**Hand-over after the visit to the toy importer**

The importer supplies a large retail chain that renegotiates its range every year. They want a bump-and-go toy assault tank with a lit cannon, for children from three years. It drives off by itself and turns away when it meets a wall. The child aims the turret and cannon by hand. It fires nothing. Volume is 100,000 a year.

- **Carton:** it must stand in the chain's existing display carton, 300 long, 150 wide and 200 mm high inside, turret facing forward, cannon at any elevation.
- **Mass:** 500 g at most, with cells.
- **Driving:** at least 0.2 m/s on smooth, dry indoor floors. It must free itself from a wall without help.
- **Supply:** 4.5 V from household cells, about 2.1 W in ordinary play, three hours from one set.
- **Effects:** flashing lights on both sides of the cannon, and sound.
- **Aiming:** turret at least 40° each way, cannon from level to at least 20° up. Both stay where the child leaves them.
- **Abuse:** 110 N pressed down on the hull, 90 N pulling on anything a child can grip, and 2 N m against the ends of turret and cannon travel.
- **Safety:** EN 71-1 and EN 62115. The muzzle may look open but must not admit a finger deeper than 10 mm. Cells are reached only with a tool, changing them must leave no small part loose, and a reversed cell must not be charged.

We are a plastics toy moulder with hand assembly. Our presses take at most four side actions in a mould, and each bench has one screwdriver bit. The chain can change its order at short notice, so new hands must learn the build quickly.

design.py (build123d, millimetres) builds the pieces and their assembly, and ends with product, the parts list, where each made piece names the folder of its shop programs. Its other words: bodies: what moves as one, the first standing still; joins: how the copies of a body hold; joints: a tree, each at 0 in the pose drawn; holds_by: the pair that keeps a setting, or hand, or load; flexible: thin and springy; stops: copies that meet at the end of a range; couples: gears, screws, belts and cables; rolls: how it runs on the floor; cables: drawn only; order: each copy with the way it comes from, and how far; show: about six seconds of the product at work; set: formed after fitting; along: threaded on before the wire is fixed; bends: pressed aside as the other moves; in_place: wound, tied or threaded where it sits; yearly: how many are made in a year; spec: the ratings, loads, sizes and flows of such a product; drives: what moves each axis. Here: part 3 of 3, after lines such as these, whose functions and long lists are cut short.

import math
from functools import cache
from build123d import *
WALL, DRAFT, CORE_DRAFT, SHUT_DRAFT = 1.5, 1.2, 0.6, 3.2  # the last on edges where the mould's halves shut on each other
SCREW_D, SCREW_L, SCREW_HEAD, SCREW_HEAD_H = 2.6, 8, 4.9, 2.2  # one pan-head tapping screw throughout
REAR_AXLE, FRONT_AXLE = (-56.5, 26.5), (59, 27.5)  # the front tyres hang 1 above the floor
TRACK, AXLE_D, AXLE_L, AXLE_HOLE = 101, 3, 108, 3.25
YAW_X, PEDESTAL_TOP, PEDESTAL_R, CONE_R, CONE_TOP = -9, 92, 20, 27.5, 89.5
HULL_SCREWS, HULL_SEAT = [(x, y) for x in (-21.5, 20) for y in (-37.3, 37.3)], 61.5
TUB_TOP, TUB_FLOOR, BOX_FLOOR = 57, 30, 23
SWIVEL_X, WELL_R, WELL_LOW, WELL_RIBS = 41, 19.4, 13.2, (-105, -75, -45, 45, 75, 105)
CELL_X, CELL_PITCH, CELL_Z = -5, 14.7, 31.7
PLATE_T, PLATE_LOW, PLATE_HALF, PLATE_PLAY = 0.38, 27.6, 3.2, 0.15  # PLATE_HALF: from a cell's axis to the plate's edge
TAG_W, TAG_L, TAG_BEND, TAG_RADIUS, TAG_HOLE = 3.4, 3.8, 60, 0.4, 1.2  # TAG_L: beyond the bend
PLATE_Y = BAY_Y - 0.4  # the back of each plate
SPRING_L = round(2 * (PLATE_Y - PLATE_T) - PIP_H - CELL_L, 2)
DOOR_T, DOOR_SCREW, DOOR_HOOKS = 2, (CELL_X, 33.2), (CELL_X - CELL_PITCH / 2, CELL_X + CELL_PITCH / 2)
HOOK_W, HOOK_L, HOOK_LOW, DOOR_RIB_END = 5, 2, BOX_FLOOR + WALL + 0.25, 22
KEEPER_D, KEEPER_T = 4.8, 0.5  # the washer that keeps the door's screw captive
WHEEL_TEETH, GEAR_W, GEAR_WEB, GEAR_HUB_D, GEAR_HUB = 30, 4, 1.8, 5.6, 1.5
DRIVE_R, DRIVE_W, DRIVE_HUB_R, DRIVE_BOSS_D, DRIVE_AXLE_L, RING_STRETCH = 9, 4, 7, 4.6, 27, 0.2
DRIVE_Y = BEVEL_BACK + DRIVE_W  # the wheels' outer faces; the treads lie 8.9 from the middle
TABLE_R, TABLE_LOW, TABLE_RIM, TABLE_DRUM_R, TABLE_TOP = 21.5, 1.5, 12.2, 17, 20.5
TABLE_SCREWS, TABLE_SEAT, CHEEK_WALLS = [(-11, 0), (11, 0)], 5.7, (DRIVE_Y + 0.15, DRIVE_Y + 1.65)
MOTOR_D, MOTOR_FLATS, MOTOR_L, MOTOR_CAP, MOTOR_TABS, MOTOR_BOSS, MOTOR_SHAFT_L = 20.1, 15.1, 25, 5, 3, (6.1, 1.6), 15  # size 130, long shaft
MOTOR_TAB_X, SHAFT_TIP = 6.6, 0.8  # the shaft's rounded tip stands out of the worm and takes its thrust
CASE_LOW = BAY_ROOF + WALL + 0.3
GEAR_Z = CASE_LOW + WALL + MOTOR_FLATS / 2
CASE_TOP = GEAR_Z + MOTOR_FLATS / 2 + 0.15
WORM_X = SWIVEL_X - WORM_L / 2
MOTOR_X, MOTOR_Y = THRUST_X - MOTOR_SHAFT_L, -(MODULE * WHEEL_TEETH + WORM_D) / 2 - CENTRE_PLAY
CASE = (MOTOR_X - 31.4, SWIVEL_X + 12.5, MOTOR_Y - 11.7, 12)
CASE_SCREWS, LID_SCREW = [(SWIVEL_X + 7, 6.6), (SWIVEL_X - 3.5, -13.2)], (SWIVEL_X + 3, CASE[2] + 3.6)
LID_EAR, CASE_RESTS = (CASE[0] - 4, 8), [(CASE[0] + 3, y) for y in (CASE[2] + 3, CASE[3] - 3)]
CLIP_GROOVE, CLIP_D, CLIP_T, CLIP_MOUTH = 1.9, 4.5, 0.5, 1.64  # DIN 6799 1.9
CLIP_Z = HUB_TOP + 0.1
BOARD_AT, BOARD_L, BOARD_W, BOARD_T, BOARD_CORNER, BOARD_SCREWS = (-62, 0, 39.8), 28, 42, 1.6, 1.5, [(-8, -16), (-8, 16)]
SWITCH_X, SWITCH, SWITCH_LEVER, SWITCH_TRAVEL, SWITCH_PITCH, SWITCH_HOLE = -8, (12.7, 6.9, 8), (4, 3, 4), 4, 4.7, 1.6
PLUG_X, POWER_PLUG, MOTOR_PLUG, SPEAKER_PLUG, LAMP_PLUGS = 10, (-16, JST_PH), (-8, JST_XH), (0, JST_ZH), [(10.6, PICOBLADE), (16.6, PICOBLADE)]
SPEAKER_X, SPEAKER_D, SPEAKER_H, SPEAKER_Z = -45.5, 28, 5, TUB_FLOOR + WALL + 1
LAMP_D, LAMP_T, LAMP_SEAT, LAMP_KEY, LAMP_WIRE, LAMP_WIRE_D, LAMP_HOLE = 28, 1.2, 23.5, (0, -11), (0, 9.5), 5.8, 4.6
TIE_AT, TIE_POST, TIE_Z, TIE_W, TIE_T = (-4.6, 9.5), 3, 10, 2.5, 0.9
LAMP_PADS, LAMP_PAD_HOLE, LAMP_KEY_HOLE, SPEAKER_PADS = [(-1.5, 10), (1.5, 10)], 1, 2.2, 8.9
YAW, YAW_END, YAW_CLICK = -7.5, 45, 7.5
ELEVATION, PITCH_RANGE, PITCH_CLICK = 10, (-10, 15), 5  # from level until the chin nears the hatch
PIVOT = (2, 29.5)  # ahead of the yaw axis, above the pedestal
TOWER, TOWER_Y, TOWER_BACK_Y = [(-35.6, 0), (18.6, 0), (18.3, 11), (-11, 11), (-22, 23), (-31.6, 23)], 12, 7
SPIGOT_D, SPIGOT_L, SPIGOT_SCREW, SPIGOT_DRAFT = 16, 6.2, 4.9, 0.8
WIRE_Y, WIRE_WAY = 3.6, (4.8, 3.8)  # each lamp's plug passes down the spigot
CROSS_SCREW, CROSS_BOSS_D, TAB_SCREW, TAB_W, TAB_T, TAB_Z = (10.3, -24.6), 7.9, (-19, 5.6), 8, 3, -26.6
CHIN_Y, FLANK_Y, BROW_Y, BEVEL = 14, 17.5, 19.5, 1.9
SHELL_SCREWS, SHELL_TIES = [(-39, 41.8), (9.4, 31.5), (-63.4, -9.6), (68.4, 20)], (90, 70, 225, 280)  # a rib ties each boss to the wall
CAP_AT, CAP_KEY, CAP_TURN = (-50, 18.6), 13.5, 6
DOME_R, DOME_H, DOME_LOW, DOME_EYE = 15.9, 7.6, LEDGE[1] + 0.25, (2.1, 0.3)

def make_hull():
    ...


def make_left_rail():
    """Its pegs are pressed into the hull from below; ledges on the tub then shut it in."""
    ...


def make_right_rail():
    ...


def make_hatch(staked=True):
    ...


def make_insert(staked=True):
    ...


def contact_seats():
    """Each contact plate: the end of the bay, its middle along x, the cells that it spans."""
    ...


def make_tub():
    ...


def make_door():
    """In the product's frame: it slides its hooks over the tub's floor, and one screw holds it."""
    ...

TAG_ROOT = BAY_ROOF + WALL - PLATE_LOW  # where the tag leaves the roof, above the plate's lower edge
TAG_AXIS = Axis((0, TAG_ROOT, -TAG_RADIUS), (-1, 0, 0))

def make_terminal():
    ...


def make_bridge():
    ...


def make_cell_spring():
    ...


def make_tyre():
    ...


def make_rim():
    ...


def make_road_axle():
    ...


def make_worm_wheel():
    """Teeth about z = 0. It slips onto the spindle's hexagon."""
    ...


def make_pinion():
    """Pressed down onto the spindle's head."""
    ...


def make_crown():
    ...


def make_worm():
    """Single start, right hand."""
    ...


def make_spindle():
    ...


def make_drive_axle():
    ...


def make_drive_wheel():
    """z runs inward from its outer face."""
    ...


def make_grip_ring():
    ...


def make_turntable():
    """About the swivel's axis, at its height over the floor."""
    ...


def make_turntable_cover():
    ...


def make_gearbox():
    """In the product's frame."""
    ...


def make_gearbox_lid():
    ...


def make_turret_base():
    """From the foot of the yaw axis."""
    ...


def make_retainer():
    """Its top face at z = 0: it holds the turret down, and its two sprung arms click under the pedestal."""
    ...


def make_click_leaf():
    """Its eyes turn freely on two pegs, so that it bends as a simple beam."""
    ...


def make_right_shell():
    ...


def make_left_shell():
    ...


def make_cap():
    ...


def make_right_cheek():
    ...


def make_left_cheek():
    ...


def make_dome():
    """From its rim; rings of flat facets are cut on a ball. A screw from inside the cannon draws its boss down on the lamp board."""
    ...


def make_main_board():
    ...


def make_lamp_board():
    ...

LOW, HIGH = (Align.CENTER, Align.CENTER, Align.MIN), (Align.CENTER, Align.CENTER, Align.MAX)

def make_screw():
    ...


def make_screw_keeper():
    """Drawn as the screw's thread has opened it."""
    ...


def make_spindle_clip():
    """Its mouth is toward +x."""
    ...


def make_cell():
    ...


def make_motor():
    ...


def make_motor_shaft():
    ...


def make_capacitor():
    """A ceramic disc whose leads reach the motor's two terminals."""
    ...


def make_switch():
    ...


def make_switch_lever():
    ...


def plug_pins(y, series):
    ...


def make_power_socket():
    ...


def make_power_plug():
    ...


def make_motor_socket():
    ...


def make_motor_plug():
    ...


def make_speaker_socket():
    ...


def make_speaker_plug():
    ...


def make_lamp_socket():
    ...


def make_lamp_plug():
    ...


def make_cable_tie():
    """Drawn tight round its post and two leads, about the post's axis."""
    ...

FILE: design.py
def make_speaker():
    """The rim's front on z = 0, the magnet toward +z, the solder pads at -y."""
    r = SPEAKER_D / 2
    with BuildPart() as speaker:
        with BuildSketch(Plane.XZ):
            Polygon((r, 0), (r, 1.1), (r - 2.3, 1.1), (r - 2.6, 3.1), (6.75, 3.1), (6.75, SPEAKER_H), (0, SPEAKER_H), (0, 1), (4.9, 1.8),
                    (r - 3, 0.4), (r - 2, 0.4), (r - 2, 0), align=None)
        revolve(axis=Axis.Z)
        with Locations((0, -SPEAKER_PADS, 3.1)):
            Box(5.2, 3.6, 0.6, align=LOW)
    return speaker.part


# Places

TURRET = Location((YAW_X, 0, PEDESTAL_TOP), YAW)
RIGHT = TURRET * Pos(PIVOT[0], 0, PIVOT[1]) * Rot(90, 0, 0)  # z out of the cannon's right side
FLIP = Rot(0, 180, 0)
SIDES = (RIGHT, RIGHT * FLIP)
CAPS = [RIGHT * Pos(*CAP_AT) * Rot(0, 0, CAP_TURN) * turn * Pos(0, 0, FLANK_Y) for turn in (Location(), FLIP)]
WHEELS = [Pos(x, side * TRACK / 2, z) * Rot(-side * 90, 0, 0) * Rot(0, 0, turn) for (x, z), turn in ((REAR_AXLE, 0), (FRONT_AXLE, 45))
          for side in (-1, 1)]
DRIVE_WHEELS = [Pos(SWIVEL_X, side * DRIVE_Y, DRIVE_R) * Rot(side * 90, 0, 0) for side in (-1, 1)]
SPINDLE = Location((SWIVEL_X, 0, 0), -90)
MOTOR = Location(Plane((MOTOR_X, MOTOR_Y, GEAR_Z), x_dir=(0, 1, 0), z_dir=(1, 0, 0)))
BOARD = Pos(BOARD_AT)
SWITCH_PLACE = BOARD * Pos(SWITCH_X, 0) * Rot(180, 0, 90)
POWER_PLACE, MOTOR_PLACE, SPEAKER_PLACE, *LAMP_PLACES = (BOARD * Pos(PLUG_X, y, BOARD_T) for y, _ in (POWER_PLUG, MOTOR_PLUG, SPEAKER_PLUG, *LAMP_PLUGS))
SPEAKER = Pos(SPEAKER_X, 0, SPEAKER_Z) * Rot(0, 0, 90)
RETAINER = TURRET * Pos(0, 0, -SPIGOT_L)
CELLS = [(CELL_X + k * CELL_PITCH, end) for k, end in ((-1, 1), (0, -1), (1, 1))]  # x, and the end of the bay where its spring is
UP, DOWN = Rot(180, 0, 0), Location()  # the way that a screw points


def contact_place(end, x):
    return Pos(x, end * PLATE_Y, PLATE_LOW) * Rot(0, 0, 90 - 90 * end) * Rot(90, 0, 0)


def spot(place, *point):
    return [round(v, 2) for v in (place * Pos(*point)).position]


def heading(place, *way):
    return [round(v, 4) for v in (place * Pos(*way)).position - place.position]


if __name__ == "__main__":
    screw, tyre, rim, axle, cap, dome, lamp = make_screw(), make_tyre(), make_rim(), make_road_axle(), make_cap(), make_dome(), make_lamp_board()
    wheel, ring, cell, spring = make_drive_wheel(), make_grip_ring(), make_cell(), make_cell_spring()
    terminal, bridge = make_terminal(), make_bridge()
    tie, lamp_socket, lamp_plug = make_cable_tie(), make_lamp_socket(), make_lamp_plug()
    assembly = Compound(children=[
        Location() * make_tub(),  # Tub-1
        Location() * make_hull(),  # Hull-1
        Location() * make_left_rail(),  # Left rail-1
        Location() * make_right_rail(),  # Right rail-1
        Location() * make_hatch(),  # Rear hatch-1
        Location() * make_insert(),  # Front insert-1
        Location() * make_door(),  # Battery door-1
        Pos(*DOOR_SCREW, BOX_FLOOR) * make_screw_keeper(),  # Screw keeper-1
        *[place * tyre for place in WHEELS],  # Tyre
        *[place * rim for place in WHEELS],  # Rim
        *[Pos(x, -AXLE_L / 2, z) * Rot(-90, 0, 0) * axle for x, z in (REAR_AXLE, FRONT_AXLE)],  # Road axle
        Pos(SWIVEL_X, 0) * make_turntable(),  # Turntable-1
        Pos(SWIVEL_X, 0) * make_turntable_cover(),  # Turntable cover-1
        Pos(SWIVEL_X, -DRIVE_AXLE_L / 2, DRIVE_R) * Rot(-90, 0, 0) * make_drive_axle(),  # Drive axle-1
        *[place * wheel for place in DRIVE_WHEELS],  # Drive wheel
        *[place * ring for place in DRIVE_WHEELS],  # Grip ring
        Pos(SWIVEL_X, 0, DRIVE_R) * Rot(-90, 0, 0) * make_crown(),  # Crown gear-1
        SPINDLE * Pos(0, 0, DRIVE_R) * make_pinion(),  # Pinion-1
        SPINDLE * make_spindle(),  # Spindle-1
        SPINDLE * Pos(0, 0, GEAR_Z) * make_worm_wheel(),  # Worm wheel-1
        SPINDLE * Pos(0, 0, CLIP_Z) * make_spindle_clip(),  # Spindle clip-1
        Pos(WORM_X, MOTOR_Y, GEAR_Z) * Rot(0, 90, 0) * make_worm(),  # Worm-1
        MOTOR * make_motor(),  # Motor-1
        MOTOR * make_motor_shaft(),  # Motor shaft-1
        MOTOR * Pos(0, 0, -MOTOR_L - MOTOR_TABS + 0.6) * make_capacitor(),  # Motor capacitor-1
        Location() * make_gearbox(),  # Gearbox case-1
        Location() * make_gearbox_lid(),  # Gearbox lid-1
        *[contact_place(end, x) * terminal for end, x, cells in contact_seats() if cells == 1],  # Terminal contact
        *[contact_place(end, x) * bridge for end, x, cells in contact_seats() if cells == 2],  # Bridge contact
        *[Pos(x, end * (PLATE_Y - PLATE_T), CELL_Z) * Rot(end * 90, 0, 0) * spring for x, end in CELLS],  # Cell spring
        *[Pos(x, end * (PLATE_Y - PLATE_T - SPRING_L), CELL_Z) * Rot(end * 90, 0, 0) * cell for x, end in CELLS],  # Cell
        BOARD * make_main_board(),  # Main board-1
        SWITCH_PLACE * make_switch(),  # Switch-1
        SWITCH_PLACE * make_switch_lever(),  # Switch lever-1
        POWER_PLACE * make_power_socket(),  # Power socket-1
        POWER_PLACE * make_power_plug(),  # Power plug-1
        MOTOR_PLACE * make_motor_socket(),  # Motor socket-1

        MOTOR_PLACE * make_motor_plug(),  # Motor plug-1
        SPEAKER_PLACE * make_speaker_socket(),  # Speaker socket-1
        SPEAKER_PLACE * make_speaker_plug(),  # Speaker plug-1
        *[place * lamp_socket for place in LAMP_PLACES],  # Lamp socket
        *[place * lamp_plug for place in LAMP_PLACES],  # Lamp plug
        SPEAKER * make_speaker(),  # Speaker-1
        TURRET * make_turret_base(),  # Turret base-1
        RETAINER * make_retainer(),  # Yaw retainer-1
        RIGHT * make_right_cheek(),  # Right cheek-1
        RIGHT * make_left_cheek(),  # Left cheek-1
        *[side * Pos(0, 0, DOME_LOW) * dome for side in SIDES],  # Dome
        RIGHT * make_right_shell(),  # Right shell-1
        RIGHT * make_left_shell(),  # Left shell-1
        RIGHT * make_click_leaf(),  # Click leaf-1
        *[place * cap for place in CAPS],  # Breech cap
        *[side * Pos(0, 0, LAMP_SEAT) * lamp for side in SIDES],  # Lamp board
        *[RIGHT * Pos(*TIE_AT, z) * tie for z in (TIE_Z, -TIE_Z - TIE_W)],  # Cable tie
        *[Pos(x, y, HULL_SEAT - WALL) * UP * screw for x, y in HULL_SCREWS],  # Hull screw
        Pos(*DOOR_SCREW, BOX_FLOOR - DOOR_T) * UP * screw,  # Door screw-1
        *[Pos(SWIVEL_X + x, y, TABLE_SEAT - WALL) * UP * screw for x, y in TABLE_SCREWS],  # Turntable screw
        *[Pos(x, y, CASE_LOW + WALL) * DOWN * screw for x, y in CASE_SCREWS],  # Gearbox screw
        *[Pos(x, y, CASE_TOP + WALL) * DOWN * screw for x, y in (LID_SCREW, LID_EAR)],  # Lid screw
        *[BOARD * Pos(x, y, BOARD_T) * DOWN * screw for x, y in BOARD_SCREWS],  # Board screw
        *[RETAINER * Pos(side * SPIGOT_SCREW, 0, -WALL) * UP * screw for side in (1, -1)],  # Retainer screw
        *[RIGHT * Pos(TAB_SCREW[0], TAB_Z, side * TAB_SCREW[1]) * Rot(90, 0, 0) * screw for side in (1, -1)],  # Cheek screw
        RIGHT * Pos(*CROSS_SCREW, 2 * WALL) * screw,  # Cross screw-1
        *[RIGHT * Pos(x, y, 2 * WALL) * screw for x, y in SHELL_SCREWS],  # Shell screw
        *[place * Pos(0, 0, -WALL) * UP * screw for place in CAPS],  # Cap screw
        *[side * Pos(0, 0, LAMP_SEAT - WALL) * UP * screw for side in SIDES],  # Lamp screw
    ])


def copies(name, *numbers):
    return [f"{name}-{n}" for n in numbers]


def put(names, way=None, travel=None):
    return {"put": names if isinstance(names, list) else [names], **({"from": way, "travel": travel} if way else {})}


def moulded(folder, material, finish):
    return {"folder": folder, "material": material, "finish": finish}


def lead(finish, *points, d=1.2):
    """One wire through (body, point, direction)."""
    return {"d": d, "finish": finish, "through": [[body, list(point), list(way)] for body, point, way in points]}


def tag(end, x):
    """The end of a terminal's tag."""
    tip = Vector(0, TAG_ROOT + TAG_L - 0.5, PLATE_T / 2) - TAG_AXIS.position
    return "frame", spot(contact_place(end, x), *(TAG_AXIS.position + tip.rotate(Axis((0, 0, 0), TAG_AXIS.direction), TAG_BEND))), ABOVE


def pole(socket_at, k):
    """Where a lead enters its plug."""
    _, (_, _, _, high, offset, _) = socket_at
    x, y = plug_pins(*socket_at)[k]
    return "frame", spot(BOARD, x + offset, y, BOARD_T + high + 1.5), (0, 0, -1)


def lamp_lead(side, k):
    """From a lamp board's pad through the trunnion, its tie, the turret base and the spigot, and round the empty tail to the plug.
    About 150 of it hang under the spigot, so that the hull can lie beside the tub while the plug goes in."""
    place, y, x = SIDES[side], (-1, 1)[side], (-0.7, 0.7)[k ^ side]
    pad_x, pad_y = LAMP_PADS[k]
    end, lane = pole(LAMP_PLUGS[side], k), 1.1 * (2 * side + k)
    return lead(("red plastic", "black plastic")[k],
                ("cannon", spot(place, pad_x, pad_y, LAMP_SEAT), heading(place, 0, 0, -1)),
                ("cannon", spot(RIGHT, LAMP_WIRE[0] - 1, LAMP_WIRE[1] + x, -y * FLANK_Y), heading(place, 0, 0, -1)),
                ("cannon", spot(RIGHT, TIE_AT[0] + 2.3, TIE_AT[1] + 0.7 * x, -y * (TIE_Z + TIE_W / 2)), heading(place, 0, 0, -1)),
                ("cannon", spot(RIGHT, x - 9, 1, -y * 5), heading(RIGHT, 0, -1, 0)),
                ("turret", spot(TURRET, x, y * WIRE_Y, TOWER[2][1] + 2), (0, 0, -1)),
                ("turret", spot(TURRET, x, y * WIRE_Y, -SPIGOT_L - 4), (0, 0, -1)),
                ("frame", (-12, -14, 70 - lane), (-0.4, -1, -0.2)), ("frame", (-32, -27, 68 - lane), (-1, 0, 0)),
                ("frame", (-58, -26, 68 - lane), (-1, 0.2, 0)), ("frame", (-72, -6, 68 - lane), (0, 1, 0)),
                ("frame", (-70, 16 + lane, 66 - lane), (0.5, 1, 0)), ("frame", (-58, 20 + lane, 62 - lane), (0.8, -0.5, -0.4)), end, d=0.9)


OLIVE, BLACK = "#5d6e42 plastic", "#161616 plastic"
TAPPING = {"bought": f"TAPPING {SCREW_D}x{SCREW_L}"}
MOTOR_NAME = f"small brushed DC motor 130, 6 V, 12500 rpm, knurled shaft {MOTOR_SHAFT_L} long with a rounded tip"
SWITCH_NAME = "slide switch SPDT, 12.7 x 6.9, 4 mm travel, lever 4"
ABOVE, BELOW, FROM_LEFT, FROM_RIGHT = [0, 0, 1], [0, 0, -1], [0, 1, 0], [0, -1, 0]
OUT_RIGHT, OUT_LEFT = heading(RIGHT, 0, 0, 1), heading(RIGHT, 0, 0, -1)
MOTOR_REAR = MOTOR_X - MOTOR_L - MOTOR_TABS
PLUGS = ["Power plug-1", "Motor plug-1", "Speaker plug-1", "Lamp plug-1", "Lamp plug-2"]
SOCKETS = [name.replace("plug", "socket") for name in PLUGS]

product = {
    "name": "Bump-and-go toy assault tank",
    "yearly": 100000,
    "pieces": {
        "Tub": moulded("tub", "ABS", BLACK),
        "Hull": moulded("hull", "ABS", OLIVE),
        "Left rail": moulded("left_rail", "ABS", BLACK),
        "Right rail": moulded("right_rail", "ABS", BLACK),
        "Rear hatch": {**moulded("hatch", "ABS", BLACK), "set": True},
        "Front insert": {**moulded("insert", "ABS", BLACK), "set": True},
        "Battery door": moulded("door", "ABS", BLACK),
        "Tyre": moulded("tyre", "PP", "#242424 plastic"),
        "Rim": moulded("rim", "ABS", "#6c6e70 plastic"),
        "Road axle": {"folder": "road_axle", "material": "bolt steel 23MnB4", "finish": "nickel"},
        "Turntable": moulded("turntable", "PA6", BLACK),
        "Turntable cover": moulded("turntable_cover", "ABS", BLACK),
        "Drive axle": {"folder": "drive_axle", "material": "cold-heading steel C10C", "finish": "nickel"},
        "Drive wheel": moulded("drive_wheel", "PP", BLACK),
        "Grip ring": moulded("grip_ring", "TPE", "black rubber"),
        "Crown gear": moulded("crown", "PA6", "#e8e2cc plastic"),
        "Pinion": moulded("pinion", "acetal (POM)", "white plastic"),
        "Spindle": {"folder": "spindle", "material": "cold-heading steel C10C", "finish": "nickel"},
        "Worm wheel": moulded("worm_wheel", "PA6", "#e8e2cc plastic"),
        "Worm": moulded("worm", "acetal (POM)", "white plastic"),
        "Gearbox case": moulded("gearbox", "acetal (POM)", "white plastic"),
        "Gearbox lid": moulded("gearbox_lid", "ABS", "white plastic"),
        "Terminal contact": {"folder": "terminal", "material": "brass C260", "finish": "nickel", "set": True},
        "Bridge contact": {"folder": "bridge", "material": "brass C260", "finish": "nickel", "set": True},
        "Cell spring": {"folder": "cell_spring", "material": "spring steel", "finish": "nickel"},
        "Main board": {"folder": "main_board", "material": "FR4", "finish": "green"},
        "Lamp board": {"folder": "lamp_board", "material": "FR4", "finish": "#c8703a plastic"},
        "Turret base": moulded("turret_base", "ABS", OLIVE),
        "Yaw retainer": {**moulded("retainer", "acetal (POM)", "white plastic"), "flexible": True},
        "Right cheek": moulded("right_cheek", "ABS", BLACK),
        "Left cheek": moulded("left_cheek", "ABS", BLACK),
        "Dome": moulded("dome", "PC", "clear"),
        "Right shell": moulded("right_shell", "ABS", OLIVE),
        "Left shell": moulded("left_shell", "ABS", OLIVE),
        "Click leaf": {**moulded("click_leaf", "acetal (POM)", "white plastic"), "flexible": True},
        "Breech cap": moulded("cap", "ABS", BLACK),
        "Spindle clip": {"bought": f"DIN6799 {CLIP_GROOVE}"},
        "Screw keeper": {"bought": f"nylon retaining washer for a {SCREW_D} screw, {KEEPER_D} x {KEEPER_T}", "material": "PA6",
                         "finish": "white plastic", "grams": 0.01},
        "Cell": {"bought": "CELL AA", "grams": 23},
        "Motor": {"bought": MOTOR_NAME, "material": "steel", "finish": "zinc steel", "grams": 16.6},
        "Motor shaft": {"bought": MOTOR_NAME, "material": "steel", "finish": "steel", "grams": 0.42},
        "Motor capacitor": {"bought": "ceramic disc capacitor 100 nF 50 V, noise suppression", "material": "ceramic", "finish": "#c8842c plastic",
                            "grams": 0.15},
        "Switch": {"bought": SWITCH_NAME, "material": "zinc steel", "finish": "zinc steel", "grams": 1.4},
        "Switch lever": {"bought": SWITCH_NAME, "material": "pom", "finish": "black plastic", "grams": 0.1},
        **{name: {"bought": part, "material": "PA6", "finish": "white plastic", "grams": grams} for name, part, grams in (
            ("Power socket", "JST B2B-PH-K header, 2 poles, 2 A", 0.12), ("Power plug", "JST PHR-2 plug with crimp contacts, 2 A", 0.12),
            ("Motor socket", "JST B2B-XH-A header, 2 poles, 3 A", 0.22), ("Motor plug", "JST XHP-2 plug with crimp contacts, 3 A", 0.22),
            ("Speaker socket", "JST B2B-ZR header, 2 poles, 1 A", 0.06), ("Speaker plug", "JST ZHR-2 plug with crimp contacts, 1 A", 0.06),
            ("Lamp socket", "Molex PicoBlade 53047-0210 header, 2 poles, 1 A", 0.05),
            ("Lamp plug", "Molex PicoBlade 51021-0200 plug with crimp contacts, 1 A", 0.05))},
        "Cable tie": {"bought": "miniature nylon wire tie, 2.5 wide, 60 long", "material": "PA6", "finish": "white plastic", "grams": 0.1,
                      "flexible": True},
        "Speaker": {"bought": "mylar toy sounder, moving coil, 28 across, 8 ohm, 0.5 W", "material": "zinc steel", "finish": "zinc steel",
                    "grams": 5.5},
        **{f"{kind} screw": TAPPING for kind in ("Hull", "Door", "Turntable", "Gearbox", "Lid", "Board", "Retainer", "Cheek", "Cap")},
        **{f"{kind} screw": {**TAPPING, "finish": "blackened steel"} for kind in ("Cross", "Shell", "Lamp")},
    },
    "bodies": {
        "frame": ["Tub-1"],
        "rear wheels": ["Road axle-1", *copies("Rim", 1, 2), *copies("Tyre", 1, 2)],
        "front wheels": ["Road axle-2", *copies("Rim", 3, 4), *copies("Tyre", 3, 4)],
        "turntable": ["Turntable-1", "Turntable cover-1", *copies("Turntable screw", 1, 2)],
        "drive wheels": ["Drive axle-1", "Crown gear-1", *copies("Drive wheel", 1, 2), *copies("Grip ring", 1, 2)],
        "spindle": ["Spindle-1", "Pinion-1", "Worm wheel-1", "Spindle clip-1"],
        "rotor": ["Motor shaft-1", "Worm-1"],
        "switch lever": ["Switch lever-1"],
        "turret": ["Turret base-1", "Yaw retainer-1", "Right cheek-1", "Left cheek-1", *copies("Retainer screw", 1, 2),
                   *copies("Cheek screw", 1, 2), "Cross screw-1"],
        "cannon": ["Right shell-1", "Left shell-1", "Click leaf-1", *copies("Breech cap", 1, 2), *copies("Lamp board", 1, 2), *copies("Dome", 1, 2),
                   *copies("Cable tie", 1, 2), *copies("Shell screw", 1, 2, 3, 4), *copies("Cap screw", 1, 2), *copies("Lamp screw", 1, 2)],
    },
    "joins": [
        *[[f"Rim-{n}", f"Tyre-{n}", "snap"] for n in (1, 2, 3, 4)],
        *[[f"Road axle-{(n + 1) // 2}", f"Rim-{n}", "press"] for n in (1, 2, 3, 4)],
        *[["Drive axle-1", name, "press"] for name in ("Crown gear-1", "Drive wheel-1", "Drive wheel-2")],
        *[[f"Drive wheel-{n}", f"Grip ring-{n}", "press"] for n in (1, 2)],
        ["Spindle-1", "Pinion-1", "press"], ["Spindle-1", "Spindle clip-1", "snap"], ["Motor shaft-1", "Worm-1", "press"],
        *[[f"{side} rail-1", "Hull-1", "press"] for side in ("Left", "Right")],
        ["Rear hatch-1", "Hull-1", "stake"], ["Front insert-1", "Hull-1", "stake"],
        *[[f"{kind} contact-{n}", "Tub-1", "stake"] for kind in ("Terminal", "Bridge") for n in (1, 2)],  # tags bent over, not upset
        ["Cell spring-1", "Bridge contact-2", "solder"], ["Cell spring-2", "Bridge contact-1", "solder"],
        ["Cell spring-3", "Terminal contact-2", "solder"],
        *[[name, "Main board-1", "solder"] for name in ("Switch-1", *SOCKETS)],
        *[[*pair, "press"] for pair in zip(PLUGS, SOCKETS)],  # friction locks that a hand pulls apart
        ["Motor capacitor-1", "Motor-1", "solder"], ["Speaker-1", "Tub-1", "glue"],
        ["Cable tie-1", "Right shell-1", "tie"], ["Cable tie-2", "Left shell-1", "tie"],
    ],
    "joints": [
        {"name": "rear axle", "type": "hinge", "on": "frame", "moves": "rear wheels", "at": [REAR_AXLE[0], 0, REAR_AXLE[1]], "axis": [0, 1, 0]},
        {"name": "front axle", "type": "hinge", "on": "frame", "moves": "front wheels", "at": [FRONT_AXLE[0], 0, FRONT_AXLE[1]], "axis": [0, 1, 0]},
        # The bump-and-go unit is a differential: while the floor holds the turntable, the spindle turns in it and drives the wheels;
        # when they are blocked, it carries the turntable round.
        # The turntable's neck runs in the gearbox's collar;
        {"name": "spindle", "type": "hinge", "on": "frame", "moves": "spindle", "at": [SWIVEL_X, 0, GEAR_Z], "axis": ABOVE},
        {"name": "swivel", "type": "hinge", "on": "spindle", "moves": "turntable", "at": [SWIVEL_X, 0, TABLE_TOP], "axis": ABOVE},
        {"name": "travel", "type": "hinge", "on": "turntable", "moves": "drive wheels", "at": [SWIVEL_X, 0, DRIVE_R], "axis": [0, 1, 0]},
        {"name": "rotor", "type": "hinge", "on": "frame", "moves": "rotor", "at": [MOTOR_X, MOTOR_Y, GEAR_Z], "axis": [1, 0, 0]},
        {"name": "switch", "type": "slide", "on": "frame", "moves": "switch lever", "at": spot(SWITCH_PLACE, 0, 0, SWITCH[2]),
         "axis": heading(SWITCH_PLACE, 1, 0, 0), "range": [0, SWITCH_TRAVEL]},
        {"name": "yaw", "type": "hinge", "on": "frame", "moves": "turret", "at": [YAW_X, 0, PEDESTAL_TOP], "axis": ABOVE,
         "range": [-YAW_END - YAW, YAW_END - YAW], "holds_by": ["Yaw retainer-1", "Hull-1"]},
        {"name": "pitch", "type": "hinge", "on": "turret", "moves": "cannon", "at": spot(RIGHT, 0, 0, 0), "axis": OUT_RIGHT,
         "range": list(PITCH_RANGE), "holds_by": ["Click leaf-1", "Turret base-1"]},
    ],
    "stops": [
        *[{"joint": "yaw", "at": end - YAW, "between": ["Turret base-1", "Hull-1"]} for end in (-YAW_END, YAW_END)],
        *[{"joint": "pitch", "at": end, "between": ["Right shell-1", "Turret base-1"]} for end in PITCH_RANGE],
    ],
    "bends": [["Yaw retainer-1", "Hull-1"], ["Click leaf-1", "Turret base-1"]],
    "couples": [
        {"follows": "spindle", "drive": "rotor", "ratio": -1 / WHEEL_TEETH, "between": ["Worm wheel-1", "Worm-1"]},
        {"follows": "travel", "drive": "swivel", "ratio": 1, "between": ["Crown gear-1", "Pinion-1"]},
    ],
    # On 4.5 V and a hard floor the motor turns 8000 rpm, and the drive wheels 267 rpm (0.25 m/s).
    # Running ahead, the worm pushes the shaft's steel tip against the gearbox, not into the motor.
    # Greased, the worm (30:1) with that tip gives 42% and the mitre gears 90%: the wheels have 11 mN m rated and 31 mN m stalled.
    # Swinging the turntable at a wall takes 8 mN m at the spindle, or 0.65 mN m at the motor.
    # One motor drives both swivel and travel, so its rating stands at the rotor
    "drives": [{"joint": "rotor", "by": ["Motor-1", "Motor shaft-1"], "rated": 0.001, "peak": 0.0028, "speed": 48000}],
    "rolls": {"along": [1, 0, 0], "wheels": [["rear axle", "Tyre-1"], ["travel", "Grip ring-1"]], "driven_by": "travel"},
    # Three AA cells give 4.5 V through the power plug and the slide switch, which is the only stop and cuts all. No brake, encoder or sensor.
    # Motor rail: resettable fuse F2 (holds 0.3 A, trips at 0.6 A), motor plug. The motor takes 0.15 A running, 0.25 A at a wall and
    # 0.3 A at its rated torque; jammed behind cells and fuse (5 + 1.1 ohm) it takes 0.74 A, and F2 opens.
    # Lamp and sound rail: resettable fuse F1 (holds 0.5 A), 0.41 A at the sound's peaks and 0.24 A in the mean.
    # Speaker: transistor Q1, speaker plug. Lamp boards: transistors Q2 and Q3, a lamp plug each, through the spigot.
    "cables": [
        lead("red plastic", tag(-1, CELL_X - CELL_PITCH), ("frame", (-29, -23, 54), (-1, 0.3, 0.2)), ("frame", (-45, -18, 56), (-1, 0, 0)),
             pole(POWER_PLUG, 0)),
        lead("black plastic", tag(1, CELL_X + CELL_PITCH), ("frame", (-4, 22, 54), (-1, -0.3, 0)), ("frame", (-30, 2, 60), (-0.7, -0.7, 0)),
             ("frame", (-45, -14, 59), (-1, -0.1, 0)), pole(POWER_PLUG, 1)),
        *[lead(colour, ("frame", (MOTOR_REAR, MOTOR_Y + side * MOTOR_TAB_X, GEAR_Z), (-1, 0, 0)),
               ("frame", (CASE[0] - 5, MOTOR_Y + side * MOTOR_TAB_X, GEAR_Z + 0.5), (-1, 0, 0.1)), ("frame", (-45, -8 + 1.25 * side, 56), (-1, 0, 0)),
               pole(MOTOR_PLUG, k))
          for colour, side, k in (("yellow plastic", -1, 0), ("blue plastic", 1, 1))],
        *[lead("white plastic", ("frame", spot(SPEAKER, side * 1.4, -SPEAKER_PADS, 3.7), ABOVE),
               ("frame", (-38, side * 1.4, 47), (-0.3, 0, 1)), ("frame", (-45.5, side, 53), (-1, 0, 0)), pole(SPEAKER_PLUG, k), d=0.9)
          for side, k in ((-1, 0), (1, 1))],
        *[lamp_lead(side, k) for side in (0, 1) for k in (0, 1)],
    ],
    "order": [
        put("Tub-1"),
        *[step for n, plate, way in ((1, "Bridge contact-2", FROM_RIGHT), (2, "Bridge contact-1", FROM_LEFT), (3, "Terminal contact-2", FROM_RIGHT))
          for step in ({"group": f"contact {n}", "steps": [put(plate), put(f"Cell spring-{n}", way, 10)]}, put(f"@contact {n}", BELOW, 30))],
        put("Terminal contact-1", BELOW, 30),
        put("Speaker-1", ABOVE, 45),
        {"group": "board", "steps": [put("Main board-1"), put(["Switch-1", "Switch lever-1"], BELOW, 10),
                                     put(SOCKETS, ABOVE, 10)]},
        put("@board", ABOVE, 50), put(copies("Board screw", 1, 2), ABOVE, 45),
        put("Gearbox case-1", ABOVE, 45), put(copies("Gearbox screw", 1, 2), ABOVE, 30),
        # Grease (white lithium, safe on plastics, 0.3 g in all) goes on the worm, the shaft's tip, both mitre gears, the neck and its thrust
        # face, and the bearings of spindle and drive axle; none on the grip rings.
        {"group": "turntable", "steps": [
            put("Turntable-1"),
            {"group": "spindle", "steps": [put("Spindle-1"), put("Pinion-1", ABOVE, 50)]}, put("@spindle", BELOW, 60),
            {"group": "drive axle", "steps": [
                put("Drive axle-1"), put("Crown gear-1", FROM_LEFT, 15),
                *[step for n, way, inner in ((1, FROM_RIGHT, FROM_LEFT), (2, FROM_LEFT, FROM_RIGHT))
                  for step in ({"group": f"drive wheel {n}", "steps": [put(f"Drive wheel-{n}"), put(f"Grip ring-{n}", inner, 6)]},
                               put(f"@drive wheel {n}", way, 8))]]},
            put("@drive axle", BELOW, 25), put("Turntable cover-1", BELOW, 15), put(copies("Turntable screw", 1, 2), BELOW, 15)]},
        put("@turntable", BELOW, 60),
        put("Worm wheel-1", ABOVE, 20), {"put": ["Spindle clip-1"], "path": [[0, 6, 0], [0, 0, 10]]},  # both come off again by hand
        {"group": "motor", "steps": [put(["Motor-1", "Motor shaft-1"]), put("Worm-1", [1, 0, 0], 12), put("Motor capacitor-1", [-1, 0, 0], 6)]},
        put("@motor", ABOVE, 25), put("Gearbox lid-1", ABOVE, 15), put(copies("Lid screw", 1, 2), ABOVE, 15),
        put(PLUGS[:3], ABOVE, 35),  # the drive is run here, before the hull goes on
        {"group": "top", "steps": [
            put("Hull-1"), put(["Left rail-1", "Right rail-1"], BELOW, 45), put(["Rear hatch-1", "Front insert-1"], ABOVE, 30),
            # Each lamp board comes with its leads and plug, which pass through the trunnion, the turret base and the retainer
            {"group": "turret", "steps": [
                put("Turret base-1"),
                *[step for n, side, out, inner in ((2, "Left", OUT_LEFT, OUT_RIGHT), (1, "Right", OUT_RIGHT, OUT_LEFT)) for step in (
                    {"group": f"{side} half", "steps": [
                        put(f"{side} shell-1"), put(f"Breech cap-{n}", out, 15), put(f"Cap screw-{n}", inner, 30), put(f"Lamp board-{n}", out, 12),
                        put(f"{side} cheek-1", out, 35), put(f"Dome-{n}", out, 15), put(f"Lamp screw-{n}", inner, 35),
                        {"put": [f"Cable tie-{n}"], "in_place": "tied"}, *[put("Click leaf-1", inner, 12)] * (side == "Left")]},
                    put(f"@{side} half", out, 35))],
                put(copies("Shell screw", 1, 2, 3, 4), OUT_RIGHT, 35), put("Cross screw-1", OUT_RIGHT, 35), put(copies("Cheek screw", 1, 2), BELOW, 20)]},
            put("@turret", ABOVE, 15), put("Yaw retainer-1", BELOW, 50), put(copies("Retainer screw", 1, 2), BELOW, 55)]},
        put(PLUGS[3:], ABOVE, 35),
        put("@top", ABOVE, 40), put(copies("Hull screw", 1, 2, 3, 4), BELOW, 55),
        put(copies("Road axle", 1, 2), FROM_LEFT, 115),
        *[step for n in (1, 2, 3, 4) for way in [FROM_RIGHT if n % 2 else FROM_LEFT]
          for step in ({"group": f"wheel {n}", "steps": [put(f"Tyre-{n}"), put(f"Rim-{n}", [-v for v in way], 25)]}, put(f"@wheel {n}", way, 35))],
        put(copies("Cell", 1, 2, 3), BELOW, 25),
        # The screw is turned through its keeper before the door goes on, and the door is tilted as it slides its hooks in
        {"group": "door", "steps": [put("Battery door-1"), put("Screw keeper-1", ABOVE, 5)]},
        {"put": ["@door"], "path": [[0, HOOK_L + WALL + 0.3, 0], [0, 0, -15]]}, put("Door screw-1", BELOW, 15),
    ],
    "show": [
        {"move": {"switch": SWITCH_TRAVEL}, "seconds": 0.3}, {"light": True, "seconds": 0.3},
        {"move": {"rotor": 1440 * WHEEL_TEETH, "swivel": 1440, "pitch": 15}, "seconds": 1.5},
        {"move": {"rotor": 1620 * WHEEL_TEETH, "yaw": 45}, "seconds": 1.2},
        {"move": {"rotor": 1800 * WHEEL_TEETH, "yaw": -30, "pitch": -10}, "seconds": 1.4},
        {"move": {"rotor": 3240 * WHEEL_TEETH, "swivel": 2880, "yaw": 0, "pitch": 0}, "seconds": 1.5},
    ],
    "spec": {
        "size": [181, 121, 179],
        "grams": 365,
        "volts": 4.5, "watts": 2.1, "run_hours": 3, "use": "toy",
        "loads": [  # the abuse tests for a toy from three years
            {"on": "Hull-1", "newtons": 110, "way": BELOW, "at": [FRONT_AXLE[0] / 2, 0, 83.8]},
            *[{"on": name, "newtons": 90, "way": way}
              for name, way in (("Right shell-1", ABOVE), ("Rim-1", FROM_RIGHT), ("Turntable-1", BELOW), ("Dome-1", OUT_RIGHT),
                                ("Breech cap-1", OUT_RIGHT))],
            {"joint": "yaw", "newton_metres": 2}, {"joint": "pitch", "newton_metres": 2},
        ],
    },
}
